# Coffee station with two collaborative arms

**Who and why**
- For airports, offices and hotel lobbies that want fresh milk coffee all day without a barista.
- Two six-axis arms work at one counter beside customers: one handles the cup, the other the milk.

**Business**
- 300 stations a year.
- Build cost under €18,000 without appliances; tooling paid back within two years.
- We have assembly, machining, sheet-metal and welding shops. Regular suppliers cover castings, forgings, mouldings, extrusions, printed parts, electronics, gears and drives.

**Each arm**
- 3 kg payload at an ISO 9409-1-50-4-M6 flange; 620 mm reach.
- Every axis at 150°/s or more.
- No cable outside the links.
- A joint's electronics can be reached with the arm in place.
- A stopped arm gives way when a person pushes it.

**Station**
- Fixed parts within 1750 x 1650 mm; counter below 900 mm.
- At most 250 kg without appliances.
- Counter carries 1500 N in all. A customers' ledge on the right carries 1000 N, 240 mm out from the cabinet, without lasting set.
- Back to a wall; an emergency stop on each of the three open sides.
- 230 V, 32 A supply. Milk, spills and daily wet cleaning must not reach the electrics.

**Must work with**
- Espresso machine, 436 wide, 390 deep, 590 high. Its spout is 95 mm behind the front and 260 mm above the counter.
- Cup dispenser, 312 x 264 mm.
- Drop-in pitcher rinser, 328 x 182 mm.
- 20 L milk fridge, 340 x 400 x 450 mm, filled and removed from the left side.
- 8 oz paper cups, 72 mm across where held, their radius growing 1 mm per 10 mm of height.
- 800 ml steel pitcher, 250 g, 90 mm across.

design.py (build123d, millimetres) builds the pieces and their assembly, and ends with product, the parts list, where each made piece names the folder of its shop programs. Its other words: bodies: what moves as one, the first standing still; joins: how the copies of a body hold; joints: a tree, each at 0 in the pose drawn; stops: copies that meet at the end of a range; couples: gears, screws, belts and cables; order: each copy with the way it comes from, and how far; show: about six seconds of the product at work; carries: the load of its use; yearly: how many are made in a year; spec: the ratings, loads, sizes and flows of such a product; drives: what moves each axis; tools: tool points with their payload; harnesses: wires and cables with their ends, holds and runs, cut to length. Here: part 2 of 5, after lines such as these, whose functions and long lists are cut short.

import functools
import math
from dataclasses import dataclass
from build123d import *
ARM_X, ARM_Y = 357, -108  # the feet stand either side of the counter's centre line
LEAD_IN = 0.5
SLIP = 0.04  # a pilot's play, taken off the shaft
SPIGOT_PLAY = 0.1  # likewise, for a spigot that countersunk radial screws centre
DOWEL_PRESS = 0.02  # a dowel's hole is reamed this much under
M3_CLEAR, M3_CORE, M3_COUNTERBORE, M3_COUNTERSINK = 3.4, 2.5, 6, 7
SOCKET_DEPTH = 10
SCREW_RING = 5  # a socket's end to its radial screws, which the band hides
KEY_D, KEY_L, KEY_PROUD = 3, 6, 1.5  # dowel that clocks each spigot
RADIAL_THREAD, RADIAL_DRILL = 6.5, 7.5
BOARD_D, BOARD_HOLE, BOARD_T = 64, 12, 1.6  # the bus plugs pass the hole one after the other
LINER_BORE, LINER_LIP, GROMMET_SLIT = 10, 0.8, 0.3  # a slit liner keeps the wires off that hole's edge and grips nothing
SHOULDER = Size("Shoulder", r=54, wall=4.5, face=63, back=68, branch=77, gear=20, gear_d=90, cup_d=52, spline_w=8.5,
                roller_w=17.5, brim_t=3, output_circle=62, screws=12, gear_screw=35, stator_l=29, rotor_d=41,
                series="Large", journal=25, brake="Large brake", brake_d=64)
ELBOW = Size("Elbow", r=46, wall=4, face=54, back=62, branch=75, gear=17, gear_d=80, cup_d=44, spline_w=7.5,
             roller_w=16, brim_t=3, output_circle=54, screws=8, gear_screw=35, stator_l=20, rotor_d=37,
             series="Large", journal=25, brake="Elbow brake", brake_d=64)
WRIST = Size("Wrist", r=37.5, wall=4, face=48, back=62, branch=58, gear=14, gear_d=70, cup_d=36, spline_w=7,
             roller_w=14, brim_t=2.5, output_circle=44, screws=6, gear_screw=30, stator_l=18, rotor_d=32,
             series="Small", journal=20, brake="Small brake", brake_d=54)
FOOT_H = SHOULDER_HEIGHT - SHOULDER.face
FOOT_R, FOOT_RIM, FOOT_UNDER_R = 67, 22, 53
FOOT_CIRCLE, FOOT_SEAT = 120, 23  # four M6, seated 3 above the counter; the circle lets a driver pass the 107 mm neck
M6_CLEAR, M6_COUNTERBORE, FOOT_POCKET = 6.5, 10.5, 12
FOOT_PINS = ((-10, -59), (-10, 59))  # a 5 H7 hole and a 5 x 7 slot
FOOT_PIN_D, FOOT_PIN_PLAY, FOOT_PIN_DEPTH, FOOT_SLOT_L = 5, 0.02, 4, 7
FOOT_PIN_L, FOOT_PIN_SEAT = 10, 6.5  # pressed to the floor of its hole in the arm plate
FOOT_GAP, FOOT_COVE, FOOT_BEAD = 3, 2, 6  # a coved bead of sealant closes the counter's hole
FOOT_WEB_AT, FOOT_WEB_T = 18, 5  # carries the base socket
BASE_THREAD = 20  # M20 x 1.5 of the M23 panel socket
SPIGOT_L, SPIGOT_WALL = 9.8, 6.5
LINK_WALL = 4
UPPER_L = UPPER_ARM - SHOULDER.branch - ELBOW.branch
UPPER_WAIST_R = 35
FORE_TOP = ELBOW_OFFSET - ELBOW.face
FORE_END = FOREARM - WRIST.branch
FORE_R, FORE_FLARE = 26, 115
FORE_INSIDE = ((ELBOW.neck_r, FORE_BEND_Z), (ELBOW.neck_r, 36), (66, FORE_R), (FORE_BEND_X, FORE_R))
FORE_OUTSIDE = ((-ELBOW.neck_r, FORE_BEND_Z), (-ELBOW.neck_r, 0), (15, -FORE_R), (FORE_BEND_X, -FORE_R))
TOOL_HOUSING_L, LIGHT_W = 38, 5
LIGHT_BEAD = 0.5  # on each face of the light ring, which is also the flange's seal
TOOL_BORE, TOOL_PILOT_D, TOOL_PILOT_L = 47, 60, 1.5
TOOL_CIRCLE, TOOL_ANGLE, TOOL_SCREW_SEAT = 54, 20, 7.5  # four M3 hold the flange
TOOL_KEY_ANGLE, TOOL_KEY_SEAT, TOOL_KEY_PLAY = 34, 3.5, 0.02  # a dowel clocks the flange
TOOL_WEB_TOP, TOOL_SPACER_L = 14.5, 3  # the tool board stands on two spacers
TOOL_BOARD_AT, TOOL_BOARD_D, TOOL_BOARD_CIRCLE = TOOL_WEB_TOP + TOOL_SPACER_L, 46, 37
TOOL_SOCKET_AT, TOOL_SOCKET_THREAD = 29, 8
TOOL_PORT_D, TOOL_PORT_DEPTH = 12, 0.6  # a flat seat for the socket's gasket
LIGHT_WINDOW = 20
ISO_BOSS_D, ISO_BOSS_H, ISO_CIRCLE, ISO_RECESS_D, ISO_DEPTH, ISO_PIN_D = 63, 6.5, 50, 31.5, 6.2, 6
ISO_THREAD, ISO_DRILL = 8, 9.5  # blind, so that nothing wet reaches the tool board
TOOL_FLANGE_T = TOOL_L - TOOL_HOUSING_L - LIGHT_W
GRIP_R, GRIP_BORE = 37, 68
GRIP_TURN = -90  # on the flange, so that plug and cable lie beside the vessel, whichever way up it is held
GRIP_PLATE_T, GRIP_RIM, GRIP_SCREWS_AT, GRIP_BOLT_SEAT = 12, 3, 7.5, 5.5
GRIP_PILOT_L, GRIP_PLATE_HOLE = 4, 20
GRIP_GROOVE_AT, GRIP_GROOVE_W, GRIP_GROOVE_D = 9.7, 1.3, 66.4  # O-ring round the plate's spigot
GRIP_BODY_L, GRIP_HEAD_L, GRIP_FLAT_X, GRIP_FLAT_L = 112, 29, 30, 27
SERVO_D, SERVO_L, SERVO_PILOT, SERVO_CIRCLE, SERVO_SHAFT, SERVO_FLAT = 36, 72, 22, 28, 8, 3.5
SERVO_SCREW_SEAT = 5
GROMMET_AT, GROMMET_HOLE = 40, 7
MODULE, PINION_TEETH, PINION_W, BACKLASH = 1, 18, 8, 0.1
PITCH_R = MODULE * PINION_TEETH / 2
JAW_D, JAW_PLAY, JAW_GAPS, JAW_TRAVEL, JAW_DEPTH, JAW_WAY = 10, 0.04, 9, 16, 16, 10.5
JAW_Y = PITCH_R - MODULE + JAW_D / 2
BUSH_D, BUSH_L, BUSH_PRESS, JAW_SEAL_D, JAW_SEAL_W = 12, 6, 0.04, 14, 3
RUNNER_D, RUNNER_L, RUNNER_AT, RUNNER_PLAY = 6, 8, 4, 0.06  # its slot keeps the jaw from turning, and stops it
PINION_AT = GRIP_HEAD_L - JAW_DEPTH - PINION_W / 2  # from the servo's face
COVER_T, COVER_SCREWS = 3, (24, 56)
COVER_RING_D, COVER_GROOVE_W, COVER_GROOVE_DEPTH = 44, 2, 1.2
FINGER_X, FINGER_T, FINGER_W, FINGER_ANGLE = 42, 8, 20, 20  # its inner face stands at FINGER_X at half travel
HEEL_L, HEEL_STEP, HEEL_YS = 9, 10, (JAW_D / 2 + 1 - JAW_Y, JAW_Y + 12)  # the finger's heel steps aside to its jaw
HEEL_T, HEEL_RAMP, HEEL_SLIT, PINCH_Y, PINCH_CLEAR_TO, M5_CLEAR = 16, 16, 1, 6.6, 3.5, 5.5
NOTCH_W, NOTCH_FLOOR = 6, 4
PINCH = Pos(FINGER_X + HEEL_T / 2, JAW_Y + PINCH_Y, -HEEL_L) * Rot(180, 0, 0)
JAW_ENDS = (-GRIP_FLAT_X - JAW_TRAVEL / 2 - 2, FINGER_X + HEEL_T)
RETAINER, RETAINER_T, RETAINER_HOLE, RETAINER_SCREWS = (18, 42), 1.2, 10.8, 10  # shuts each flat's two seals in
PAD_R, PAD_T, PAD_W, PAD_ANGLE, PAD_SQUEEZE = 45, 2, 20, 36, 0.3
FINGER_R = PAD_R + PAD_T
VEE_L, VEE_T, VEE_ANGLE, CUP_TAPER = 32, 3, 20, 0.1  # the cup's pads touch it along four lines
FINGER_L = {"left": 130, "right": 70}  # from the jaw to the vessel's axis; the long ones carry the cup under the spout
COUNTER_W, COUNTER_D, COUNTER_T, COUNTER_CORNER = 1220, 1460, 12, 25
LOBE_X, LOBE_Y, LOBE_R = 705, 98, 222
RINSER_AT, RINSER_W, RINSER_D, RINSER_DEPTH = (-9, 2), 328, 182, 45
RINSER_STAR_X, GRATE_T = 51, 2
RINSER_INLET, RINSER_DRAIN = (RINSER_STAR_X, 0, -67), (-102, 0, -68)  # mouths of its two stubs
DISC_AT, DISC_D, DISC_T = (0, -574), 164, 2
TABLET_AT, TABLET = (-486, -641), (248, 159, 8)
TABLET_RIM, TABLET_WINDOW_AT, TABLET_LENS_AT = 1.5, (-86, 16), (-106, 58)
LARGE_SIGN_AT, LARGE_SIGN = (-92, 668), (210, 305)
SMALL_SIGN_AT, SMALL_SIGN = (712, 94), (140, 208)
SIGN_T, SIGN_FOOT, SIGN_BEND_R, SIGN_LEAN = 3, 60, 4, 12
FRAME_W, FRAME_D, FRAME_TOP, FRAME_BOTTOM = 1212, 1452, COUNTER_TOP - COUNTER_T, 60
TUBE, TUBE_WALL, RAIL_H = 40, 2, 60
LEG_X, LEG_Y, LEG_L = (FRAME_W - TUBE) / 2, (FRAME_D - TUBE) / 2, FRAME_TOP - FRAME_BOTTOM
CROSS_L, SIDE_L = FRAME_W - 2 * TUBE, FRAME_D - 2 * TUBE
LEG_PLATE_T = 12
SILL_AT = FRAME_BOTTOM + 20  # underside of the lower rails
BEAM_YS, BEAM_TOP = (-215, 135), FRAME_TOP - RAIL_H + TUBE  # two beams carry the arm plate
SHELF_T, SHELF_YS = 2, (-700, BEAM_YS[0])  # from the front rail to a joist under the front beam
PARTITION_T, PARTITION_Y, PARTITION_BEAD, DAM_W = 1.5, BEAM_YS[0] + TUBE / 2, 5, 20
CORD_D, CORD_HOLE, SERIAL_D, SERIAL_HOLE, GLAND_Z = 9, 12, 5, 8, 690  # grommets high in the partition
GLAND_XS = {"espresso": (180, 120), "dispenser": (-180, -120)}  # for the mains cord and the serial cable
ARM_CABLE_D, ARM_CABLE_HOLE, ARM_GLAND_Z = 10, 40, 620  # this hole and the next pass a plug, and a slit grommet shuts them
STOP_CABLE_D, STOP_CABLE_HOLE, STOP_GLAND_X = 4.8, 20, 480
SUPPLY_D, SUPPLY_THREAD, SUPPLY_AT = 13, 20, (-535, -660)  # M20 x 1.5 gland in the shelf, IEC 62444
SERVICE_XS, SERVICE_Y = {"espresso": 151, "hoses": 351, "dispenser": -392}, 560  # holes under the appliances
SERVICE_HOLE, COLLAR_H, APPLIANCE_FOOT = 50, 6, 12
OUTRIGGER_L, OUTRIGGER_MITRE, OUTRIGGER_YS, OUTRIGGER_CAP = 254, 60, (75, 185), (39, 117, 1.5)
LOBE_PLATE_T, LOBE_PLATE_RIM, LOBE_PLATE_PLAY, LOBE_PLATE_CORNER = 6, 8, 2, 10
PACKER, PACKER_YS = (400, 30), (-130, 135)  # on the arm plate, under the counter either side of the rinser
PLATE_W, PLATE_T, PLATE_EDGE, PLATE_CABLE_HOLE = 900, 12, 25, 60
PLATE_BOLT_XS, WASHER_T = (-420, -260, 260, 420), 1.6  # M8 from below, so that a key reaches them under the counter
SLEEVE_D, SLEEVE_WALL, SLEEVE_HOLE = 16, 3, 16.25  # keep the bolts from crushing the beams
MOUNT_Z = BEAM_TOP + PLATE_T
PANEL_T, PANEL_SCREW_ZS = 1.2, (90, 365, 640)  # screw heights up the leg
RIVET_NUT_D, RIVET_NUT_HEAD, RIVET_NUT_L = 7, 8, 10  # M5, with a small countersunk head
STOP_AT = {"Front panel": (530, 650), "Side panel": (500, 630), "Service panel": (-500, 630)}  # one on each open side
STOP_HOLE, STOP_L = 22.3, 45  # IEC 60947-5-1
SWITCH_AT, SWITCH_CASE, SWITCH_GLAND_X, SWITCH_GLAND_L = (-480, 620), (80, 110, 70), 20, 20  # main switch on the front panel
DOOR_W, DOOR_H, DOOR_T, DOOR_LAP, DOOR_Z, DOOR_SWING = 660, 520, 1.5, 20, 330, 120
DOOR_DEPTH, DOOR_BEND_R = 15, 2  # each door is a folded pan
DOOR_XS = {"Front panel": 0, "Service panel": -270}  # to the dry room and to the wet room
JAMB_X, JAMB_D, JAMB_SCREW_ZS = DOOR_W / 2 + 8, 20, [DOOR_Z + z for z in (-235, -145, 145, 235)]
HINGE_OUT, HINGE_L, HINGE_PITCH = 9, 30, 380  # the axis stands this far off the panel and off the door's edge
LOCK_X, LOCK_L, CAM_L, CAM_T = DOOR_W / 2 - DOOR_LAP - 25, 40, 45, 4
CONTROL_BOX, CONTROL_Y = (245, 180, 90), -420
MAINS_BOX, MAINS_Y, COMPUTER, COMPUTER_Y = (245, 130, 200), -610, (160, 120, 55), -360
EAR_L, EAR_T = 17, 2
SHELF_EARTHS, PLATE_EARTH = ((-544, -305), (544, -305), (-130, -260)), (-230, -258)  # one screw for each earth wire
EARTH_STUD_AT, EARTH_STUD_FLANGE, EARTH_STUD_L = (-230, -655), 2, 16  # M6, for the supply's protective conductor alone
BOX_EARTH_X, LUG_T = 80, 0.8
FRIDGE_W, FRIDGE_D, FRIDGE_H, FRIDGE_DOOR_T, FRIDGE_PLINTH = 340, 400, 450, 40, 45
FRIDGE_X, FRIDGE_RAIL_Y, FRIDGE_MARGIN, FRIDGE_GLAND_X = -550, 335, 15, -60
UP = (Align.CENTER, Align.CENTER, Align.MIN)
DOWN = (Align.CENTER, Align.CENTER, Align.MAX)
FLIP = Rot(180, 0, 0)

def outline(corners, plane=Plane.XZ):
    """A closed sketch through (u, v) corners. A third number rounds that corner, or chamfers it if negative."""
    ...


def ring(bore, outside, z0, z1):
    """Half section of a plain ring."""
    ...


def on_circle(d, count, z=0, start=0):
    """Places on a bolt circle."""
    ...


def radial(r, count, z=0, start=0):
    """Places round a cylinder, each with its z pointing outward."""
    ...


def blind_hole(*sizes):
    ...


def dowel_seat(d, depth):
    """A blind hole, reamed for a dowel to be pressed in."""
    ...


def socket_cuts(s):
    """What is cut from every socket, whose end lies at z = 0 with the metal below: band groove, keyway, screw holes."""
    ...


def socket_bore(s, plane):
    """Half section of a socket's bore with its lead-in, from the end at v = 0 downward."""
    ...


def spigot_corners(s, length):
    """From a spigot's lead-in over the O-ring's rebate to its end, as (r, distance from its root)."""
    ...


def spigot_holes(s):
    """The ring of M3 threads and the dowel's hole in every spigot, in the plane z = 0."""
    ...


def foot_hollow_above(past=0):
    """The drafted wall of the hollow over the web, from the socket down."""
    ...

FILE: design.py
def foot_hollow_below(past=0):
    return [(FOOT_UNDER_R - 0.1 * FOOT_WEB_AT, FOOT_WEB_AT, 3), (FOOT_UNDER_R + 0.1 * past, -past)]


def foot_section():
    s, web_top = SHOULDER, FOOT_WEB_AT + FOOT_WEB_T
    return outline([(FOOT_R, 0, -LEAD_IN), (FOOT_R, FOOT_RIM + 3, 8), (s.neck_r, 56, 40),
                    (s.neck_r, FOOT_H), (s.socket_r, FOOT_H, -LEAD_IN), (s.socket_r, FOOT_H - SOCKET_DEPTH),
                    *foot_hollow_above(), (0, web_top), (0, FOOT_WEB_AT), *foot_hollow_below()])


def make_foot():
    with BuildPart() as part:
        revolve(foot_section(), Axis.Z)
        Hole(BASE_THREAD / 2)
        with Locations((0, 0, FOOT_H)):
            add(socket_cuts(SHOULDER), mode=Mode.SUBTRACT)
        with PolarLocations(FOOT_CIRCLE / 2, 4, 45):
            Hole(M6_CLEAR / 2)
        with BuildSketch(Plane.XY.offset(FOOT_SEAT)):
            with PolarLocations((FOOT_CIRCLE + FOOT_POCKET) / 2, 4, 45):
                SlotCenterToCenter(FOOT_POCKET, FOOT_POCKET)
        extrude(amount=FOOT_H, mode=Mode.SUBTRACT)
        with Locations(Pos(*FOOT_PINS[0]) * FLIP):
            add(blind_hole(FOOT_PIN_D + FOOT_PIN_PLAY, FOOT_PIN_DEPTH, FOOT_PIN_D - 0.2, FOOT_PIN_DEPTH + 1), mode=Mode.SUBTRACT)
        with BuildSketch():
            with Locations(FOOT_PINS[1]):
                SlotOverall(FOOT_SLOT_L, FOOT_PIN_D + FOOT_PIN_PLAY, rotation=90)
        extrude(amount=FOOT_PIN_DEPTH, mode=Mode.SUBTRACT)
    return part.part


def make_foot_sealant():
    """The counter's top is z = 0."""
    hole_r = FOOT_R + FOOT_GAP
    with BuildPart() as part:
        revolve(outline([(FOOT_R, -FOOT_BEAD), (hole_r, -FOOT_BEAD), (hole_r, 0), (hole_r + 1, 0), (FOOT_R, FOOT_COVE)]), Axis.Z)
    return part.part


def upper_arm_skin():
    """Corners of the waisted outside, from the shoulder's end to the elbow's."""
    return [(SHOULDER.neck_r, 0), (SHOULDER.neck_r, 4, 4), (UPPER_WAIST_R + 1, 20, 35), (UPPER_WAIST_R, UPPER_L - 16, 30),
            (ELBOW.neck_r, UPPER_L - 3, 4), (ELBOW.neck_r, UPPER_L)]


def upper_arm_room(past=0):
    """Corners of the cored bore, from the elbow's end to the shoulder's."""
    top_r, bottom_r = ELBOW.socket_r - SPIGOT_WALL, SHOULDER.socket_r - SPIGOT_WALL
    waist_r = UPPER_WAIST_R - LINK_WALL
    return [(top_r, UPPER_L + SPIGOT_L + past), (top_r, UPPER_L - 6, 10), (waist_r, UPPER_L - 18, 30),
            (waist_r + 1, 20, 35), (bottom_r, 6, 8), (bottom_r, -SPIGOT_L - past)]


def upper_arm_section():
    low = [(r, -z, edge) for r, z, edge in spigot_corners(SHOULDER, SPIGOT_L)[::-1]]
    high = [(r, UPPER_L + z, edge) for r, z, edge in spigot_corners(ELBOW, SPIGOT_L)]
    return outline([*low, (SHOULDER.spigot_r, 0), *upper_arm_skin(), (ELBOW.spigot_r, UPPER_L), *high, *upper_arm_room()])


UPPER_ENDS = ((SHOULDER, Pos(0, 0, 0)), (ELBOW, Pos(0, 0, UPPER_L) * FLIP))


def make_upper_arm():
    with BuildPart() as part:
        revolve(upper_arm_section(), Axis.Z)
        for s, end in UPPER_ENDS:
            with Locations(end * Pos(0, 0, -SCREW_RING)):
                add(spigot_holes(s), mode=Mode.SUBTRACT)
    return part.part


def forearm_loft(socket_r, wall, end_r, past):
    """Lofts through round sections: the socket, the two halves of the elbow, the tube and its flare."""
    curves = [Edge.make_bezier(*[(x, 0, z) for x, z in points]) for points in (FORE_INSIDE, FORE_OUTSIDE)]
    elbow, flare, tube_r = [], [], FORE_R - wall
    for t in (k / 12 for k in range(13)):
        a, b = (curve @ t for curve in curves)
        r = (a - b).length / 2 - wall - (ELBOW.neck_r - socket_r - wall) * (1 - t) ** 2
        elbow.append(((a + b) / 2, Vector(0, 1, 0).cross(a - b), r))
        flare.append(((FORE_FLARE + t * (FORE_END - FORE_FLARE), 0, 0), (1, 0, 0), tube_r + (end_r - tube_r) * t * t * (3 - 2 * t)))
    runs = [[((0, 0, FORE_TOP + past), (0, 0, -1), socket_r), elbow[0]], elbow[:7], elbow[6:], [elbow[-1], flare[0]], flare[::2]]
    if past:
        runs.append([flare[-1], ((FORE_END + past, 0, 0), (1, 0, 0), end_r)])
    with BuildPart() as body:
        for run in runs:
            loft([Face(Wire.make_circle(r, Plane(centre, x_dir=(0, 1, 0), z_dir=way))) for centre, way, r in run])
    return body.part


def forearm_skin():
    return forearm_loft(ELBOW.neck_r, 0, WRIST.neck_r, 0)


def forearm_room():
    """The cored way through the forearm, out past both ends."""
    return forearm_loft(ELBOW.throat_r, LINK_WALL, WRIST.socket_r - SPIGOT_WALL, 36)


FORE_SOCKET = Pos(0, 0, FORE_TOP)
FORE_SPIGOT = Pos(FORE_END, 0, 0) * Rot(0, -90, 0)


def make_forearm():
    end = [(FORE_END + x, r, edge) for r, x, edge in spigot_corners(WRIST, SPIGOT_L)]
    with BuildPart() as part:
        add(forearm_skin())
        revolve(outline([(FORE_END, 0), (FORE_END, WRIST.spigot_r), *end, (FORE_END + SPIGOT_L, 0)]), Axis.X)
        add(forearm_room(), mode=Mode.SUBTRACT)
        revolve(FORE_SOCKET * socket_bore(ELBOW, Plane.XZ), Axis.Z, mode=Mode.SUBTRACT)
        with Locations(FORE_SOCKET):
            add(socket_cuts(ELBOW), mode=Mode.SUBTRACT)
        with Locations(FORE_SPIGOT * Pos(0, 0, -SCREW_RING)):
            add(spigot_holes(WRIST), mode=Mode.SUBTRACT)
    return part.part


# ================================================================ tool end
def tool_housing_section():
    s, seat = WRIST, TOOL_HOUSING_L - TOOL_PILOT_L
    web_r = TOOL_BOARD_CIRCLE / 2 - 3
    return outline([(s.socket_r, 0, -LEAD_IN), (s.neck_r, 0), (s.neck_r, TOOL_HOUSING_L, -0.3),
                    (TOOL_PILOT_D / 2, TOOL_HOUSING_L, -0.3), (TOOL_PILOT_D / 2, seat), (TOOL_BORE / 2, seat),
                    (TOOL_BORE / 2, TOOL_WEB_TOP), (web_r, TOOL_WEB_TOP), (web_r, SOCKET_DEPTH),
                    (s.socket_r, SOCKET_DEPTH)])


def tool_key(z=0):
    """The place of the dowel between tool housing and flange."""
    return on_circle(TOOL_CIRCLE, 1, z, TOOL_KEY_ANGLE)[0]


def make_tool_housing():
    with BuildPart() as part:
        revolve(tool_housing_section(), Axis.Z)
        with Locations(FLIP):
            add(socket_cuts(WRIST), mode=Mode.SUBTRACT)
        with PolarLocations(TOOL_BOARD_CIRCLE / 2, 2):
            Hole(1.5)
        with Locations(*on_circle(TOOL_CIRCLE, 4, TOOL_HOUSING_L - TOOL_PILOT_L, TOOL_ANGLE)):
            add(blind_hole(3, RADIAL_THREAD, M3_CORE, RADIAL_DRILL), mode=Mode.SUBTRACT)
        with Locations(tool_key(TOOL_HOUSING_L - TOOL_PILOT_L)):
            add(dowel_seat(KEY_D, TOOL_KEY_SEAT), mode=Mode.SUBTRACT)
        with Locations(*radial(WRIST.neck_r, 1, TOOL_SOCKET_AT, 90)):
            CounterBoreHole(TOOL_SOCKET_THREAD / 2, TOOL_PORT_D / 2, TOOL_PORT_DEPTH, 16)
    return part.part


def make_light_ring():  # translucent silicone
    bore_r, r = TOOL_PILOT_D / 2, WRIST.neck_r - 0.3
    side = [(bore_r, 0), (bore_r + 2, 0), (bore_r + 2.5, LIGHT_BEAD), (r - 2.5, LIGHT_BEAD), (r - 2, 0), (r, 0)]
    with BuildPart() as part:
        revolve(outline([(u, -v) for u, v in side] + [(u, LIGHT_W + v) for u, v in side[::-1]]), Axis.Z)
    return part.part


def tool_flange_section():
    """The face is z = 0, ISO 9409-1-50-4-M6; a collar behind it reaches through the light ring."""
    back, pilot_r = -TOOL_FLANGE_T, (TOOL_PILOT_D - SLIP) / 2
    end = back - LIGHT_W - TOOL_PILOT_L
    return outline([(0, -ISO_DEPTH), (ISO_RECESS_D / 2, -ISO_DEPTH), (ISO_RECESS_D / 2, 0, -1), (ISO_BOSS_D / 2, 0, -1),
                    (ISO_BOSS_D / 2, -ISO_BOSS_H), (WRIST.neck_r, -ISO_BOSS_H, -2.5), (WRIST.neck_r, back),
                    (pilot_r, back), (pilot_r, end, -0.3), (TOOL_BORE / 2, end), (TOOL_BORE / 2, back), (0, back)])


def make_tool_flange():
    with BuildPart() as part:
        revolve(tool_flange_section(), Axis.Z)
        with Locations(*on_circle(TOOL_CIRCLE, 4, -TOOL_FLANGE_T, TOOL_ANGLE + 45)):
            Box(20, LIGHT_WINDOW, 10, align=DOWN, mode=Mode.SUBTRACT)
        with PolarLocations(ISO_CIRCLE / 2, 4, 45):
            add(blind_hole(6, ISO_THREAD, 5, ISO_DRILL), mode=Mode.SUBTRACT)
        with Locations((0, ISO_CIRCLE / 2)):
            add(blind_hole(ISO_PIN_D, ISO_DEPTH, ISO_PIN_D - 0.2, ISO_DEPTH + 1), mode=Mode.SUBTRACT)
        with PolarLocations(TOOL_CIRCLE / 2, 4, TOOL_ANGLE):
            CounterBoreHole(M3_CLEAR / 2, M3_COUNTERBORE / 2, TOOL_SCREW_SEAT)
        with Locations(tool_key(-TOOL_FLANGE_T - LIGHT_W - TOOL_PILOT_L) * FLIP):
            add(blind_hole(KEY_D + TOOL_KEY_PLAY, TOOL_KEY_SEAT, KEY_D - 0.1, TOOL_KEY_SEAT + 0.5), mode=Mode.SUBTRACT)
    return part.part


def tool_board_outline():
    with BuildSketch() as sketch:
        Circle(TOOL_BOARD_D / 2)
        Circle(BOARD_HOLE / 2, mode=Mode.SUBTRACT)
    return sketch.sketch


def make_tool_board():
    with BuildPart() as part:
        extrude(tool_board_outline(), BOARD_T)
        with PolarLocations(TOOL_BOARD_CIRCLE / 2, 2):
            Hole(1.6)
    return part.part


def make_tool_board_spacer():
    with BuildPart() as part:
        revolve(ring(3.2, 6, 0, TOOL_SPACER_L), Axis.Z)
    return part.part


def make_panel_socket(thread, thread_l, across_flats, nose_d, nose_l):
    """Round panel socket: its hexagon bears on z = 0 and its thread points down."""
    with BuildPart() as part:
        with BuildSketch():
            RegularPolygon(across_flats / 2, 6, major_radius=False)
        extrude(amount=nose_l / 4)
        Cylinder(nose_d / 2, nose_l, align=UP)
        Cylinder(thread / 2, thread_l, align=DOWN)
    return part.part


# ================================================================ gripper
def gripper_plate_section():
    pilot_r, spigot_r = (ISO_RECESS_D - SLIP) / 2, (GRIP_BORE - SPIGOT_PLAY) / 2
    return outline([(GRIP_PLATE_HOLE / 2, -GRIP_PILOT_L), (pilot_r, -GRIP_PILOT_L, -LEAD_IN), (pilot_r, 0),
                    (GRIP_R, 0, -LEAD_IN), (GRIP_R, GRIP_RIM), (spigot_r, GRIP_RIM), (spigot_r, GRIP_PLATE_T, -LEAD_IN),
                    (GRIP_PLATE_HOLE / 2, GRIP_PLATE_T)])


def make_gripper_plate():  # mates with ISO 9409-1-50-4-M6
    with BuildPart() as part:
        revolve(gripper_plate_section(), Axis.Z)
        revolve(ring(GRIP_GROOVE_D, GRIP_BORE, GRIP_GROOVE_AT, GRIP_GROOVE_AT + GRIP_GROOVE_W), Axis.Z, mode=Mode.SUBTRACT)
        with Locations(*on_circle(ISO_CIRCLE, 4, GRIP_PLATE_T, 45)):
            CounterBoreHole(M6_CLEAR / 2, M6_COUNTERBORE / 2, GRIP_PLATE_T - GRIP_BOLT_SEAT)
        with Locations((0, ISO_CIRCLE / 2)):
            Hole((ISO_PIN_D - DOWEL_PRESS) / 2)
        with Locations(*radial(GRIP_BORE / 2, 4, GRIP_SCREWS_AT, TOOL_ANGLE)):
            add(blind_hole(3, RADIAL_THREAD, M3_CORE, RADIAL_DRILL), mode=Mode.SUBTRACT)
    return part.part


def gripper_body_section():
    floor = GRIP_BODY_L - GRIP_HEAD_L
    roof = floor + PINION_AT + PINION_W + 1
    return outline([(GRIP_BORE / 2, 0, -LEAD_IN), (GRIP_R, 0), (GRIP_R, GRIP_BODY_L), (0, GRIP_BODY_L), (0, roof),
                    (SERVO_PILOT / 2, roof), (SERVO_PILOT / 2, floor), (GRIP_BORE / 2, floor, 1)])


# Where the jaws leave the head, in their own plane, each with its z pointing outward.
JAW_MOUTHS = [Pos(0, y * JAW_Y) * place for place in radial(GRIP_FLAT_X, 2) for y in (1, -1)]
RETAINER_HOLES = on_circle(RETAINER_SCREWS, 2)


def make_gripper_body():
    nose = Plane.XY.offset(GRIP_BODY_L)
    with BuildPart() as part:
        revolve(gripper_body_section(), Axis.Z)
        with Locations(*radial(GRIP_FLAT_X, 2, GRIP_BODY_L)):
            Box(2 * GRIP_FLAT_L, 2 * GRIP_R, GRIP_R, align=UP, mode=Mode.SUBTRACT)
        with Locations((0, 0, GRIP_BODY_L - JAW_DEPTH)), Locations(*JAW_MOUTHS):
            for d, depth in ((JAW_WAY, GRIP_FLAT_X), (BUSH_D, JAW_SEAL_W + BUSH_L), (JAW_SEAL_D, JAW_SEAL_W)):
                Cylinder(d / 2, depth, align=DOWN, mode=Mode.SUBTRACT)
            Cone(JAW_SEAL_D / 2 - 0.3, JAW_SEAL_D / 2 + 0.3, 0.6, align=DOWN, mode=Mode.SUBTRACT)
        with Locations(*radial(GRIP_FLAT_X, 2, GRIP_BODY_L - JAW_DEPTH)), Locations(*RETAINER_HOLES):
            add(blind_hole(3, RADIAL_THREAD, M3_CORE, RADIAL_DRILL), mode=Mode.SUBTRACT)
        with BuildSketch(nose):
            with GridLocations(0, 2 * JAW_Y, 1, 2):
                SlotOverall(JAW_TRAVEL + RUNNER_D, RUNNER_D + RUNNER_PLAY)
        extrude(amount=-JAW_DEPTH, mode=Mode.SUBTRACT)
        revolve(ring(COVER_RING_D, COVER_RING_D + 2 * COVER_GROOVE_W, GRIP_BODY_L - COVER_GROOVE_DEPTH, GRIP_BODY_L), Axis.Z,
                mode=Mode.SUBTRACT)
        with Locations(*on_circle(SERVO_CIRCLE, 2, GRIP_BODY_L)):
            CounterBoreHole(M3_CLEAR / 2, M3_COUNTERBORE / 2, SERVO_SCREW_SEAT, GRIP_HEAD_L)
        with Locations(nose), GridLocations(*COVER_SCREWS, 2, 2):
            add(blind_hole(3, RADIAL_THREAD, M3_CORE, RADIAL_DRILL), mode=Mode.SUBTRACT)
        with Locations(*radial(GRIP_R, 4, GRIP_SCREWS_AT - GRIP_RIM, TOOL_ANGLE)):
            CounterSinkHole(M3_CLEAR / 2, M3_COUNTERSINK / 2, 5, 90)
        with Locations(*radial(GRIP_R, 1, GROMMET_AT, 90 - GRIP_TURN)):
            Hole(GROMMET_HOLE / 2, 5)
    return part.part


def gripper_cover_outline():
    with BuildSketch() as sketch:
        Circle(GRIP_R)
        Rectangle(2 * GRIP_FLAT_X, 3 * GRIP_R, mode=Mode.INTERSECT)
    return sketch.sketch


def make_gripper_cover():
    """Shuts the greased head, on an O-ring."""
    with BuildPart() as part:
        extrude(gripper_cover_outline(), COVER_T)
        with Locations((0, 0, COVER_T)), GridLocations(*COVER_SCREWS, 2, 2):
            CounterSinkHole(M3_CLEAR / 2, M3_COUNTERSINK / 2, counter_sink_angle=90)
    return part.part


def make_seal_retainer():
    with BuildPart() as part:
        with BuildSketch():
            RectangleRounded(*RETAINER, 6)
            with GridLocations(0, 2 * JAW_Y, 1, 2):
                Circle(RETAINER_HOLE / 2, mode=Mode.SUBTRACT)
            with Locations(*RETAINER_HOLES):
                Circle(M3_CLEAR / 2, mode=Mode.SUBTRACT)
        extrude(amount=RETAINER_T)
    return part.part


def jaw_section(grinding=0):
    r, (tail, head) = (JAW_D - JAW_PLAY) / 2 + grinding, JAW_ENDS
    return outline([(0, tail), (r, tail, -LEAD_IN - grinding), (r, head, -LEAD_IN - grinding), (0, head)])


def make_jaw():
    """A round rack along z, with its teeth toward -y, the runner's seat toward -x and a notch for the finger's screw."""
    tip, slope, half_gap = -JAW_D / 2, math.tan(math.radians(20)), math.pi * MODULE / 4 + BACKLASH / 2
    root, wide, narrow = tip + 2.25 * MODULE, half_gap + MODULE * slope, half_gap - 1.25 * MODULE * slope
    with BuildPart() as part:
        revolve(jaw_section(), Axis.Z)
        with BuildSketch(Plane.YZ):
            with GridLocations(0, math.pi * MODULE, 1, JAW_GAPS):
                Polygon((tip, -wide), (root, -narrow), (root, narrow), (tip, wide), align=None)
        extrude(amount=JAW_D, both=True, mode=Mode.SUBTRACT)
        with Locations(*radial(RUNNER_AT, 1, start=180)):
            Box(RUNNER_D + 2, JAW_D, 2, align=UP, mode=Mode.SUBTRACT)
            Hole(1.5)
        with Locations(*radial(NOTCH_FLOOR, 1, PINCH.position.X, 90)):
            Box(NOTCH_W, JAW_D, 2, align=UP, mode=Mode.SUBTRACT)
    return part.part


def make_bush(bore, outside, length):
    with BuildPart() as part:
        revolve(outline([(bore / 2, 0), (outside / 2, 0, -0.3), (outside / 2, length, -0.3), (bore / 2, length)]), Axis.Z)
    return part.part


def d_shaft(play=0):
    with BuildSketch() as section:
        Circle((SERVO_SHAFT - play) / 2)
        with Locations((SERVO_FLAT - play / 2, 0)):
            Rectangle(2, SERVO_SHAFT, align=(Align.MIN, Align.CENTER), mode=Mode.SUBTRACT)
    return section.sketch


def pinion_tooth():
    """One involute tooth along +x, 20 degrees."""
    base_r, root_r, tip_r = PITCH_R * math.cos(math.radians(20)), PITCH_R - 1.25 * MODULE, PITCH_R + MODULE

    def involute(r):
        angle = math.acos(min(base_r / r, 1))
        return math.tan(angle) - angle

    def flank(r, side):
        angle = side * ((math.pi * MODULE / 2 - BACKLASH) / (2 * PITCH_R) + involute(PITCH_R) - involute(r))
        return r * math.cos(angle), r * math.sin(angle)

    radii = [base_r + (tip_r - base_r) * k / 4 for k in range(5)]
    with BuildSketch() as tooth:
        with BuildLine():
            for side in (1, -1):
                Spline([flank(r, side) for r in radii])
            Line(flank(tip_r, 1), flank(tip_r, -1))
            Polyline(flank(base_r, 1), flank(root_r - 0.5, 1), flank(root_r - 0.5, -1), flank(base_r, -1))
        make_face()
    return tooth.sketch


def make_pinion():
    tooth, bore = pinion_tooth(), d_shaft()
    with BuildPart() as part:
        with BuildSketch():
            Circle(PITCH_R - 1.25 * MODULE)
            with PolarLocations(0, PINION_TEETH):
                add(tooth)
            add(bore, mode=Mode.SUBTRACT)
        extrude(amount=PINION_W)
    return part.part


def heel_corners():
    """Round the heel, from the inner face to the foot of its ramp on the blade's back."""
    back, top = FINGER_X + HEEL_T, HEEL_L + HEEL_STEP
    return [(FINGER_X, -HEEL_L), (back, -HEEL_L), (back, top), (FINGER_X + FINGER_T, top + HEEL_RAMP)]


def finger_profile():
    """The jaw's axis is z = 0; the blade ends in an arc round the pitcher."""
    back, middle, half = FINGER_X + FINGER_T, FINGER_L["right"], FINGER_R * math.sin(math.radians(FINGER_ANGLE))
    with BuildSketch() as profile:
        with BuildLine():
            Polyline((FINGER_X, middle - half), *heel_corners(), (back, middle - half))
            for x in (FINGER_X, back):
                RadiusArc((x, middle + half), (x, middle - half), FINGER_R)
            Line((FINGER_X, middle + half), (back, middle + half))
        make_face()
        for corner, r in ((heel_corners()[-1], 15), ((back, middle - half), 50), ((back, middle + half), 4)):
            fillet(profile.vertices().sort_by_distance((*corner, 0))[0], r)
    return Plane.XZ * profile.sketch


def cup_finger_profile():
    (*heel, foot), tip = heel_corners(), FINGER_L["left"] + VEE_L / 2
    return outline([*heel, (*foot, 15), (FINGER_X + FINGER_T, tip, 4), (FINGER_X, tip)])


def finger(profile):
    near, far = HEEL_YS
    with BuildPart() as part:
        extrude(Pos(0, far) * profile, far + FINGER_W / 2, dir=(0, -1, 0))
        with BuildSketch(Plane.YZ):
            with Locations((FINGER_W / 2, HEEL_L + HEEL_STEP)):
                Rectangle(30, 200, align=(Align.MIN, Align.MIN))
            with Locations((near, HEEL_L)):
                Rectangle(30, 30, align=(Align.MAX, Align.MAX))
        extrude(amount=2 * FINGER_X, mode=Mode.SUBTRACT)
        with Locations(Pos(FINGER_X, JAW_Y) * Rot(0, -90, 0)):
            Hole(JAW_D / 2)
            Box(HEEL_SLIT, far, HEEL_T, align=(Align.CENTER, Align.MIN, Align.MAX), mode=Mode.SUBTRACT)
        with Locations(PINCH):
            CounterBoreHole(2.5, M5_CLEAR / 2, HEEL_L + PINCH_CLEAR_TO, 2 * HEEL_L + HEEL_STEP)
    return part.part


def make_finger():
    return finger(finger_profile())


def make_cup_finger():
    return finger(cup_finger_profile())


def make_cup_pad():
    """A vee on a flat back, thinner toward +y as the cup widens."""
    half, rise = VEE_L / 2, VEE_L / 2 * math.tan(math.radians(VEE_ANGLE))
    sections = []
    for y in (-PAD_W / 2, PAD_W / 2):
        t = VEE_T - CUP_TAPER * y / math.cos(math.radians(VEE_ANGLE))
        sections.append(Pos(0, y) * outline([(-half, 0), (half, 0), (half, t + rise), (0, t), (-half, t + rise)]))
    with BuildPart() as part:
        loft(sections)
    return part.part


def make_finger_pad():
    """Curved about z, on the side of +x."""
    with BuildPart() as part:
        section = Rot(0, 0, -PAD_ANGLE / 2) * ring(2 * PAD_R, 2 * FINGER_R, -PAD_W / 2, PAD_W / 2)
        revolve(section, Axis.Z, PAD_ANGLE)
    return part.part


def make_gripper_motor():
    with BuildPart() as part:
        Cylinder(SERVO_D / 2, SERVO_L, align=DOWN)
        Cylinder((SERVO_PILOT - 0.1) / 2, 2, align=UP)
        with Locations((0, 0, 2)):
            Hole(SERVO_SHAFT / 2 + 0.01, 12)
        with PolarLocations(SERVO_CIRCLE / 2, 2):
            Hole(1.5, 7)
    return part.part


def make_gripper_motor_shaft():
    with BuildPart() as part:
        with Locations((0, 0, -9.95)):
            Cylinder((SERVO_SHAFT - SLIP) / 2, 9.95 + PINION_AT, align=UP)
        extrude(d_shaft(SLIP), PINION_AT + PINION_W)
    return part.part


def make_grommet(bore, hole, panel, lip=1.5, slit=False, bores=(0,)):
    """A slit one is put round wires that are already threaded."""
    with BuildPart() as part:
        revolve(ring(0, hole + 2 * lip, -panel - lip, lip), Axis.Z)
        revolve(ring(hole, hole + 2 * lip, -panel, 0), Axis.Z, mode=Mode.SUBTRACT)
        with Locations(*[(x, 0) for x in bores]):
            Hole(bore / 2)
        if slit:
            with Locations((min(bores), 0)):
                Box(2 * hole, GROMMET_SLIT, 4 * (panel + lip), align=(Align.MIN, Align.CENTER, Align.CENTER), mode=Mode.SUBTRACT)
    return part.part


# ================================================================ counter and cabinet
ARM_PLACES = {"left": (-ARM_X, ARM_Y), "right": (ARM_X, ARM_Y)}


def counter_outline():
    with BuildSketch() as sketch:
        RectangleRounded(COUNTER_W, COUNTER_D, COUNTER_CORNER)
        with Locations((LOBE_X - LOBE_R, LOBE_Y)):
            SlotCenterToCenter(2 * LOBE_R, 2 * LOBE_R)
        fillet([v for v in sketch.vertices() if abs(v.X - COUNTER_W / 2) < 1 and abs(v.Y - LOBE_Y) < LOBE_R + 1], 8)
        with Locations(*ARM_PLACES.values()):
            Circle(FOOT_R + FOOT_GAP, mode=Mode.SUBTRACT)
        with Locations(RINSER_AT):
            RectangleRounded(RINSER_W - 10, RINSER_D - 10, 7, mode=Mode.SUBTRACT)
        with Locations(*[(x, SERVICE_Y) for x in SERVICE_XS.values()]):
            Circle(SERVICE_HOLE / 2, mode=Mode.SUBTRACT)
    return sketch.sketch


def lobe_plate_outline(play=0):
    with BuildSketch() as sketch:
        with Locations((LOBE_X - LOBE_R, LOBE_Y)):
            SlotCenterToCenter(2 * LOBE_R, 2 * (LOBE_R - LOBE_PLATE_RIM + play))
        with Locations((FRAME_W / 2 - play, LOBE_Y)):
            Rectangle(2 * LOBE_R, 2 * LOBE_R, align=(Align.MIN, Align.CENTER), mode=Mode.INTERSECT)
        fillet(sketch.vertices().group_by(Axis.X)[0], LOBE_PLATE_CORNER)
    return sketch.sketch


def make_lobe_plate():  # carries the counter's lobe beside the outriggers too
    with BuildPart() as part:
        extrude(lobe_plate_outline(), LOBE_PLATE_T)
    return part.part


def make_counter():
    with BuildPart() as part:
        extrude(counter_outline(), COUNTER_T)
        extrude(lobe_plate_outline(LOBE_PLATE_PLAY), LOBE_PLATE_T, mode=Mode.SUBTRACT)
    return part.part

def make_packer():
    with BuildPart() as part:
        Box(*PACKER, FRAME_TOP - MOUNT_Z, align=UP)
    return part.part


def make_dam():  # carries the partition on between arm plate and counter
    with BuildPart() as part:
        Box(PLATE_W, DAM_W, FRAME_TOP - MOUNT_Z, align=UP)
    return part.part


def make_counter_collar():  # stands above the counter, so that spills stay out of the hole
    with BuildPart() as part:
        revolve(ring(SERVICE_HOLE - 4, SERVICE_HOLE - 0.2, -COUNTER_T, 0), Axis.Z)
        revolve(ring(SERVICE_HOLE - 4, SERVICE_HOLE + 12, 0, COLLAR_H), Axis.Z)
    return part.part


def arm_plate_outline():
    front, back = BEAM_YS[0] - PLATE_EDGE, BEAM_YS[1] + PLATE_EDGE
    with BuildSketch() as sketch:
        with Locations((0, (front + back) / 2)):
            RectangleRounded(PLATE_W, back - front, 15)
        with Locations(PLATE_EARTH):  # a tab brings the earth screw into the dry room
            RectangleRounded(40, 60, 10)
        with Locations(RINSER_AT):
            RectangleRounded(RINSER_W + 80, RINSER_D + 30, 20, mode=Mode.SUBTRACT)
        with Locations(*ARM_PLACES.values()):
            Circle(PLATE_CABLE_HOLE / 2, mode=Mode.SUBTRACT)
    return sketch.sketch


PLATE_BOLTS = [(x, y) for y in BEAM_YS for x in PLATE_BOLT_XS]


def make_arm_plate():
    with BuildPart() as part:
        extrude(arm_plate_outline(), PLATE_T)
        with Locations(*PLATE_BOLTS):
            Hole(4)
        with Locations(PLATE_EARTH):
            Hole(2.5)
        with Locations(*ARM_PLACES.values()):
            with PolarLocations(FOOT_CIRCLE / 2, 4, 45):
                Hole(3)
            with Locations(*[(x, y, PLATE_T) for x, y in FOOT_PINS]):
                add(dowel_seat(FOOT_PIN_D, FOOT_PIN_SEAT), mode=Mode.SUBTRACT)
    return part.part


def tube_section(height=TUBE):
    with BuildSketch() as section:
        RectangleRounded(TUBE, height, 2 * TUBE_WALL)
        RectangleRounded(TUBE - 2 * TUBE_WALL, height - 2 * TUBE_WALL, TUBE_WALL, mode=Mode.SUBTRACT)
    return section.sketch


def frame_tube(length, height=TUBE):
    with BuildPart() as part:
        extrude(tube_section(height), length / 2, both=True)
    return part.part


def make_side_rail():
    return frame_tube(SIDE_L, RAIL_H)


def make_side_sill():
    return frame_tube(SIDE_L)


def make_cross_rail():
    return frame_tube(CROSS_L)


def make_lobe_rail():
    return frame_tube(CROSS_L, RAIL_H)


OUTRIGGER_TIP = Pos(0, 0, OUTRIGGER_L - RAIL_H / 2 * math.tan(math.radians(OUTRIGGER_MITRE))) * Rot(OUTRIGGER_MITRE, 0, 0)


def make_outrigger():
    with BuildPart() as part:
        extrude(tube_section(RAIL_H), OUTRIGGER_L + 1)
        split(bisect_by=Plane(OUTRIGGER_TIP), keep=Keep.BOTTOM)
    return part.part


def make_outrigger_cap():
    with BuildPart() as part:
        with BuildSketch():
            RectangleRounded(*OUTRIGGER_CAP[:2], 4)
        extrude(amount=OUTRIGGER_CAP[2])
    return part.part


JAMB_HOLES = [Pos(0, -JAMB_D / 2, FRAME_BOTTOM + z - SILL_AT - TUBE) * Rot(90, 0, 0) for z in JAMB_SCREW_ZS]


def door_post(rail_h):
    with BuildPart() as part:
        extrude(tube_section(JAMB_D), FRAME_TOP - rail_h - SILL_AT - TUBE)
        with Locations(*JAMB_HOLES):
            CounterSinkHole(RIVET_NUT_D / 2, RIVET_NUT_HEAD / 2, TUBE_WALL + 1, 90)
    return part.part


def make_front_door_post():
    return door_post(TUBE)


def make_side_door_post():
    return door_post(RAIL_H)


def make_beam():
    with BuildPart() as part:
        add(frame_tube(CROSS_L))
        with Locations(*[Pos(0, 0, z) * Rot(90, 0, 0) for z in PLATE_BOLT_XS]):
            Hole(SLEEVE_HOLE / 2)
    return part.part


def make_beam_sleeve():
    with BuildPart() as part:
        revolve(ring(SLEEVE_D - 2 * SLEEVE_WALL, SLEEVE_D, 0, TUBE), Axis.Z)
    return part.part


LEG_HOLES = [place for z in PANEL_SCREW_ZS for place in radial(TUBE / 2, 4, z)[:2]]


def make_leg():
    with BuildPart() as part:
        extrude(tube_section(), LEG_L)
        with Locations(*LEG_HOLES):
            CounterSinkHole(RIVET_NUT_D / 2, RIVET_NUT_HEAD / 2, TUBE_WALL + 1, 90)
    return part.part


def leg_plate_outline():
    with BuildSketch() as sketch:
        RectangleRounded(TUBE, TUBE, 2 * TUBE_WALL)
    return sketch.sketch


def make_leg_plate():
    with BuildPart() as part:
        extrude(leg_plate_outline(), LEG_PLATE_T)
        Hole(5)
    return part.part


def make_levelling_foot():
    with BuildPart() as part:
        revolve(outline([(0, 0), (25, 0), (25, 8), (9, 18), (5, 18), (5, 78), (0, 78)]), Axis.Z)
        extrude(hex_socket(14, 18), 8)
    return part.part


def panel_holes(width, door=None):
    """Over the legs, and over the posts of a door."""
    holes = [(side * (width - TUBE) / 2, z) for side in (1, -1) for z in PANEL_SCREW_ZS]
    return holes if door is None else holes + [(door + side * JAMB_X, z) for side in (1, -1) for z in JAMB_SCREW_ZS]


def panel_outline(width, vents=False, controls=(), notches=False, door=None):
    with BuildSketch() as sketch:
        with Locations((0, LEG_L / 2)):
            RectangleRounded(width - 4 * TUBE_WALL, LEG_L - 1, 2)
        with Locations(*panel_holes(width, door)):
            Circle(3.25, mode=Mode.SUBTRACT)
        if vents:
            with Locations((0, 160), (0, 580)), GridLocations(220, 20, 3, 3):
                SlotOverall(180, 8, mode=Mode.SUBTRACT)
        if controls:
            with Locations(*controls):
                Circle(STOP_HOLE / 2, mode=Mode.SUBTRACT)
        if notches:
            with Locations(*[(y, LEG_L) for y in OUTRIGGER_YS]):
                RectangleRounded(TUBE + 8, 2 * RAIL_H + 8, 4, mode=Mode.SUBTRACT)
        if door is not None:
            with Locations((door, DOOR_Z)):
                RectangleRounded(DOOR_W - 2 * DOOR_LAP, DOOR_H - 2 * DOOR_LAP, 10, mode=Mode.SUBTRACT)
    return sketch.sketch


def panel(width, **openings):
    with BuildPart() as part:
        extrude(panel_outline(width, **openings), PANEL_T)
    return part.part


def make_front_panel():
    return panel(FRAME_W, controls=[STOP_AT["Front panel"], SWITCH_AT], door=DOOR_XS["Front panel"])


def make_back_panel():
    return panel(FRAME_W, vents=True)


def make_side_panel():
    return panel(FRAME_D, controls=[STOP_AT["Side panel"]], notches=True)


def make_service_panel():
    return panel(FRAME_D, controls=[STOP_AT["Service panel"]], door=DOOR_XS["Service panel"])


DOOR_FLAT = [size - 2 * (DOOR_BEND_R + DOOR_T) for size in (DOOR_W, DOOR_H)]


def make_door():  # its four flanges stand on the panel at z = 0
    inside = DOOR_DEPTH - DOOR_T
    with BuildPart() as part:
        with Locations((0, 0, inside)):
            Box(*DOOR_FLAT, DOOR_T, align=UP)
        for k in range(4):
            edge = (DOOR_W, DOOR_H)[k % 2] / 2
            flange = outline([(edge, 0), (edge, DOOR_DEPTH, DOOR_BEND_R + DOOR_T), (edge - 10, DOOR_DEPTH), (edge - 10, inside),
                              (edge - DOOR_T, inside, DOOR_BEND_R), (edge - DOOR_T, 0)])
            extrude(Rot(0, 0, 90 * k) * flange, DOOR_FLAT[1 - k % 2] / 2, both=True)
        with Locations((LOCK_X, 0)):
            Hole(STOP_HOLE / 2)
    return part.part


def make_hinge_pin():
    """The fixed half of a weld-on hinge along z, which points down: a pin riveted in two knuckles. The panel lies at y = -HINGE_OUT."""
    with BuildPart() as part:
        with Locations((-4, -HINGE_OUT)):
            Box(20, 3, 2 * HINGE_L, align=(Align.CENTER, Align.MIN, Align.CENTER))
        with Locations((0, 0, 0.75 * HINGE_L), (0, 0, -0.75 * HINGE_L)):
            Box(6, HINGE_OUT, HINGE_L / 2, align=(Align.CENTER, Align.MAX, Align.CENTER))
            Cylinder(5, HINGE_L / 2)
        Cylinder(2.96, HINGE_L)
    return part.part


def make_hinge_leaf():  # welded to the door's flange; its heel stops the open door
    with BuildPart() as part:
        with BuildSketch(Plane.XY.offset(HINGE_L / 2)):
            Circle(5)
            Polygon((0, -2), (6.5, -2), (6.5, -5.5), (HINGE_OUT, -5.5), (HINGE_OUT, 2.5), (0, 2.5), align=None)
            Rectangle(9, HINGE_OUT - 3, rotation=-DOOR_SWING, align=(Align.MAX, Align.MAX))
        extrude(amount=0.3 - HINGE_L)
        Hole(3)
    return part.part


def make_cam_lock():
    with BuildPart() as part:
        revolve(outline([(6, -LOCK_L), (11, -LOCK_L), (11, 0), (14, 0), (14, 4, -1.5), (8, 4), (8, 0), (6, 0)]), Axis.Z)
    return part.part


def make_cam_lock_spindle():
    with BuildPart() as part:
        revolve(outline([(0, 4), (7.96, 4), (7.96, 0.05), (5.96, 0.05), (5.96, -LOCK_L - 0.1), (0, -LOCK_L - 0.1)]), Axis.Z)
        Box(7.95, 7.95, LOCK_L + CAM_T - 0.2, align=DOWN)
        extrude(hex_socket(8, 4), -3.5, mode=Mode.SUBTRACT)
        with Locations((0, 0, 8 - LOCK_L)):
            Cylinder(2.5, LOCK_L, align=DOWN, mode=Mode.SUBTRACT)
    return part.part


def make_cam():  # its ramped nose bears on the back of the door post
    back, nose = -LOCK_L - 0.1 - CAM_T, -DOOR_DEPTH - PANEL_T - JAMB_D
    with BuildPart() as part:
        extrude(outline([(-8, back), (CAM_L, back), (CAM_L, nose), (CAM_L - 8, nose), (CAM_L - 8, back + CAM_T), (-8, back + CAM_T)]),
                8, both=True)
        chamfer(part.edges().filter_by(Axis.X).group_by(Axis.Z)[-1], 3)
        Box(8, 8, 4 * LOCK_L, mode=Mode.SUBTRACT)
    return part.part


PARTITION = Pos(0, PARTITION_Y + PARTITION_T, 0) * Rot(90, 0, 0)


def make_partition():
    with BuildPart() as part:
        with BuildSketch():
            with Locations((0, SILL_AT)):
                Rectangle(CROSS_L, FRAME_TOP - SILL_AT, align=(Align.CENTER, Align.MIN))
            with Locations((0, SILL_AT + TUBE)):
                Rectangle(FRAME_W - 4, FRAME_TOP - RAIL_H - SILL_AT - TUBE, align=(Align.CENTER, Align.MIN))
            for xs in GLAND_XS.values():
                for x, hole in zip(xs, (CORD_HOLE, SERIAL_HOLE)):
                    with Locations((x, GLAND_Z)):
                        Circle(hole / 2, mode=Mode.SUBTRACT)
            with Locations((FRIDGE_GLAND_X, GLAND_Z)):
                Circle(CORD_HOLE / 2, mode=Mode.SUBTRACT)
            for x, z, hole in ((ARM_X, ARM_GLAND_Z, ARM_CABLE_HOLE), (STOP_GLAND_X, GLAND_Z, STOP_CABLE_HOLE)):
                with Locations((x, z), (-x, z)):
                    Circle(hole / 2, mode=Mode.SUBTRACT)
            with Locations((0, BEAM_TOP - 1)):
                RectangleRounded(PLATE_W + 2, TUBE, 1, align=(Align.CENTER, Align.MIN), mode=Mode.SUBTRACT)
        extrude(amount=PARTITION_T)
    return part.part


def make_partition_sealant():  # a bead on the wet face, along the counter and round the arm plate
    with BuildPart() as part:
        with BuildSketch():
            with Locations((0, FRAME_TOP)):
                hanging = (Align.CENTER, Align.MAX)
                Rectangle(CROSS_L, PARTITION_BEAD, align=hanging)
                Rectangle(PLATE_W + 2 * PARTITION_BEAD, FRAME_TOP - BEAM_TOP + PARTITION_BEAD, align=hanging)
                Rectangle(PLATE_W, FRAME_TOP - BEAM_TOP, align=hanging, mode=Mode.SUBTRACT)
        extrude(amount=-PARTITION_BEAD)
    return part.part


SHELF_UNITS = [*[("Control box", CONTROL_BOX, x, CONTROL_Y) for x, y in ARM_PLACES.values()],
               ("Station computer", COMPUTER, 0, COMPUTER_Y), ("Mains box", MAINS_BOX, 0, MAINS_Y)]
CONTROL_SCREWS = [(x + side * (size[0] + EAR_L) / 2, y) for piece, size, x, y in SHELF_UNITS for side in (1, -1)]
SHELF_HOLES = [Pos(x, y, SHELF_T) for x, y in (*CONTROL_SCREWS, *SHELF_EARTHS)]
BOX_EARTHS = [Pos(x * BOX_EARTH_X, CONTROL_BOX[1] / 2, CONTROL_BOX[2] / 2) * Rot(-90, 0, 0) for x in (1, -1)]


def shelf_outline():
    with BuildSketch() as sketch:
        with Locations((0, sum(SHELF_YS) / 2)):
            RectangleRounded(FRAME_W - TUBE, SHELF_YS[1] - SHELF_YS[0], 5)
        with Locations((LEG_X, -LEG_Y), (-LEG_X, -LEG_Y)):
            RectangleRounded(TUBE + 10, TUBE + 10, 5, mode=Mode.SUBTRACT)
        with Locations(SUPPLY_AT):
            Circle(SUPPLY_THREAD / 2 + 0.2, mode=Mode.SUBTRACT)
    return sketch.sketch


def make_shelf():
    with BuildPart() as part:
        extrude(shelf_outline(), SHELF_T)
        with Locations(*SHELF_HOLES):
            CounterSinkHole(RIVET_NUT_D / 2, RIVET_NUT_HEAD / 2, counter_sink_angle=90)
    return part.part


def make_fridge_shelf():  # it reaches from the side sill to behind the fridge
    length = LEG_X + FRIDGE_X + FRIDGE_D + FRIDGE_MARGIN
    with BuildPart() as part:
        with BuildSketch():
            RectangleRounded(length, FRIDGE_W + 2 * FRIDGE_MARGIN, 5, align=(Align.MIN, Align.CENTER))
        extrude(amount=SHELF_T)
    return part.part


def make_milk_fridge():
    """Its origin lies under the middle of its front edge. The plinth lifts its door over the edge of the cabinet's opening."""
    with BuildPart() as part:
        with Locations((0, FRIDGE_D / 2, FRIDGE_H)):
            Box(FRIDGE_W, FRIDGE_D, FRIDGE_H - APPLIANCE_FOOT, align=DOWN)
        fillet(part.edges().filter_by(Axis.Z), 6)
        with Locations((0, 0, FRIDGE_PLINTH)):  # seams under and behind the door
            Box(FRIDGE_W, 2 * FRIDGE_DOOR_T, 3, align=DOWN, mode=Mode.SUBTRACT)
            with Locations((FRIDGE_W / 2, FRIDGE_DOOR_T), (-FRIDGE_W / 2, FRIDGE_DOOR_T)):
                Box(10, 3, FRIDGE_H, align=UP, mode=Mode.SUBTRACT)
        with Locations((0, FRIDGE_DOOR_T, FRIDGE_H)):
            Box(FRIDGE_W, 3, 10, mode=Mode.SUBTRACT)
        with Locations((FRIDGE_W / 2 - 30, 0, FRIDGE_H - 100)):  # grip
            Box(20, 30, 100, mode=Mode.SUBTRACT)
        add(appliance_feet(FRIDGE_W, FRIDGE_D))
    return part.part


def eared_case(size):
    with BuildPart() as case:
        Box(*size, align=UP)
        fillet(case.edges().filter_by(Axis.Z), 6)
        Box(size[0] + 2 * EAR_L, 60, EAR_T, align=UP)
        with GridLocations(size[0] + EAR_L, 0, 2, 1):
            Hole(3)
    return case.part


def make_station_computer():
    with BuildPart() as part:
        add(eared_case(COMPUTER))
        with Locations((0, 0, COMPUTER[2])), GridLocations(10, 0, 14, 1):
            Box(5, COMPUTER[1], 8, align=DOWN, mode=Mode.SUBTRACT)
    return part.part


def make_mains_box():
    with BuildPart() as part:
        add(eared_case(MAINS_BOX))
        with Locations(Pos(0, -MAINS_BOX[1] / 2, 140) * Rot(90, 0, 0)):  # lid over the RCD and the breakers
            Box(210, 70, 18, align=UP)
    return part.part


def make_control_box():
    with BuildPart() as part:
        add(eared_case(CONTROL_BOX))
        with Locations(*BOX_EARTHS):
            Hole(2.5, 14)
        with Locations(Pos(0, -CONTROL_BOX[1] / 2, CONTROL_BOX[2] / 2) * Rot(90, 0, 0)):  # M23 socket for the arm
            Cylinder(11.5, 20, align=UP)
        with Locations((0, 0, CONTROL_BOX[2])), GridLocations(12, 0, 15, 1):
            Box(5, 120, 3, align=DOWN, mode=Mode.SUBTRACT)
    return part.part


def make_tie_mount():
    with BuildPart() as part:
        Box(19, 19, 1.5, align=UP)
        Box(5, 11, 5, align=UP)
        with Locations((0, 0, 1.5)):
            Box(5, 6, 2.2, align=UP, mode=Mode.SUBTRACT)
    return part.part


def make_stop_button():
    with BuildPart() as part:
        revolve(outline([(0, -STOP_L), (11, -STOP_L), (11, 0), (15, 0), (15, 10), (10, 10), (10, 18), (20, 18), (20, 30, 7),
                         (0, 30)]), Axis.Z)
    return part.part


def make_stop_button_nut():
    with BuildPart() as part:
        revolve(ring(22, 30, -6, 0), Axis.Z)
    return part.part


SWITCH_GLANDS = [Pos(x * SWITCH_GLAND_X, -SWITCH_CASE[1] / 2 - SWITCH_GLAND_L, -SWITCH_CASE[2] / 2) * Rot(90, 0, 0) for x in (-1, 1)]


def make_main_switch():  # its case lies on the panel's back at z = 0
    with BuildPart() as part:
        Box(*SWITCH_CASE, align=DOWN)
        fillet(part.edges().filter_by(Axis.Z), 6)
        Cylinder(11, 16, align=DOWN, mode=Mode.SUBTRACT)
        with Locations(*SWITCH_GLANDS):
            Cylinder(12, SWITCH_GLAND_L, align=DOWN)
    return part.part


def make_main_switch_collar():
    with BuildPart() as part:
        revolve(outline([(6, -12), (11, -12), (11, 0), (33, 0), (33, 22, -1), (29, 22), (29, 8), (6, 8)]), Axis.Z)
        with Locations(*radial(33, 1, 15)):  # for a padlock, through the handle when it is off
            Hole(4, 6)
    return part.part


def make_main_switch_handle():
    with BuildPart() as part:
        revolve(outline([(0, -14), (8, -14), (8, -12.05), (5.96, -12.05), (5.96, 8.05), (28, 8.05), (28, 10), (0, 10)]), Axis.Z)
        with BuildSketch(Plane.XY.offset(10)):
            SlotOverall(54, 14, rotation=90)
        extrude(amount=24, taper=2)
        with Locations(*radial(28, 1, 15, 90)):
            Hole(4)
    return part.part


def make_supply_gland():
    with BuildPart() as part:
        add(make_panel_socket(SUPPLY_THREAD, 9, 24, 23, 24))
        Hole(SUPPLY_D / 2)
    return part.part


def make_earth_stud():  # its flange stays bare
    with BuildPart() as part:
        Cylinder(7, EARTH_STUD_FLANGE, align=UP)
        Cylinder(3, EARTH_STUD_L, align=UP)
    return part.part


# ================================================================ on the counter
def make_rinser_pan():
    """Its rim lies on the counter at z = 0; the grate lies on a step inside the rim."""
    with BuildPart() as part:
        with BuildSketch():
            RectangleRounded(RINSER_W, RINSER_D, 8)
        extrude(amount=GRATE_T)
        with BuildSketch():
            RectangleRounded(RINSER_W - 11, RINSER_D - 11, 7)
        extrude(amount=-RINSER_DEPTH)
        with BuildSketch():
            RectangleRounded(RINSER_W - 13, RINSER_D - 13, 6)
        extrude(amount=GRATE_T, mode=Mode.SUBTRACT)
        with BuildSketch():
            RectangleRounded(RINSER_W - 19, RINSER_D - 19, 5)
        extrude(amount=2 - RINSER_DEPTH, mode=Mode.SUBTRACT)
        with Locations((RINSER_STAR_X, 0, 8)):
            Cylinder(9, 8 - RINSER_INLET[2], align=DOWN)
            with Locations((0, 0, -2)), PolarLocations(28, 8):
                Box(46, 7, 3, align=DOWN)
        with Locations(RINSER_DRAIN):
            Cylinder(12, 24, align=UP)
            Hole(10)
            Box(22, 1.5, 24, align=UP)  # strainer bar
    return part.part


def make_grate():
    with BuildPart() as part:
        with BuildSketch():
            RectangleRounded(RINSER_W - 14, RINSER_D - 14, 6)
            with Locations((RINSER_STAR_X, 0)):
                Circle(61, mode=Mode.SUBTRACT)
            for x, columns in ((-81, 10), (133, 2)):
                with Locations((x, 0)), GridLocations(14, 76, columns, 2):
                    SlotOverall(68, 6, rotation=90, mode=Mode.SUBTRACT)
        extrude(amount=GRATE_T)
    return part.part


def make_serving_disc():
    with BuildPart() as part:
        Cylinder(DISC_D / 2, DISC_T, align=UP)
    return part.part


def sign_holder(width, height):
    """A strip bent to lean back over its foot; the bend starts at y = 0."""
    pivot = Axis((0, 0, SIGN_T + SIGN_BEND_R), (-1, 0, 0))
    with BuildSketch(Plane.XZ) as section:
        Rectangle(width, SIGN_T, align=(Align.CENTER, Align.MIN))
    with BuildPart() as part:
        extrude(section.sketch, -SIGN_FOOT)
        revolve(section.sketch, pivot, 90 + SIGN_LEAN)
        extrude(section.sketch.rotate(pivot, 90 + SIGN_LEAN), height - SIGN_T - SIGN_BEND_R)
    return part.part


def make_large_sign():
    return sign_holder(*LARGE_SIGN)


def make_small_sign():
    return sign_holder(*SMALL_SIGN)


def tablet_outline(inset=0):
    with BuildSketch() as sketch:
        RectangleRounded(TABLET[0] - 2 * inset, TABLET[1] - 2 * inset, 10 - inset)
    return sketch.sketch


def make_tablet():
    with BuildPart() as part:
        extrude(tablet_outline(TABLET_RIM), TABLET[2])
        add(make_tablet_screen(), mode=Mode.SUBTRACT)
    return part.part


def make_tablet_rim():
    with BuildPart() as part:
        extrude(tablet_outline(), TABLET[2] - 1)
        chamfer(part.edges().filter_by(Plane.XY), 0.8)
        extrude(tablet_outline(TABLET_RIM), TABLET[2], mode=Mode.SUBTRACT)
    return part.part


def make_tablet_screen():
    with BuildPart() as part:
        with Locations((0, 0, TABLET[2])):
            Box(TABLET[0] - 14, TABLET[1] - 14, 1, align=DOWN)
        with BuildSketch(Plane.XY.offset(TABLET[2])):
            with Locations(TABLET_WINDOW_AT):
                RectangleRounded(24, 28, 4)
            with Locations(TABLET_LENS_AT):
                Circle(3)
        extrude(amount=-1, mode=Mode.SUBTRACT)
    return part.part


# Espresso machine: origin under the middle of its front edge.
ESPRESSO_W, ESPRESSO_D, ESPRESSO_H, CHEEK_T, CHEEK_EDGE = 436, 390, 590, 22, 12
TRAY_TOP, NICHE_D, HEAD_AT, HOOD_AT, HOOD_D = 92, 155, 350, 508, 85
GAUGE_X, GAUGE_Z, KEY_PITCH, KEY_ZS, HOOD_SEAM_X = 138, 418, 72, (388, 502), 140


def appliance_feet(width, depth):
    with BuildPart() as feet:
        with Locations((0, depth / 2)), GridLocations(width - 50, depth - 50, 2, 2):
            Cylinder(16, APPLIANCE_FOOT, align=UP)
    return feet.part
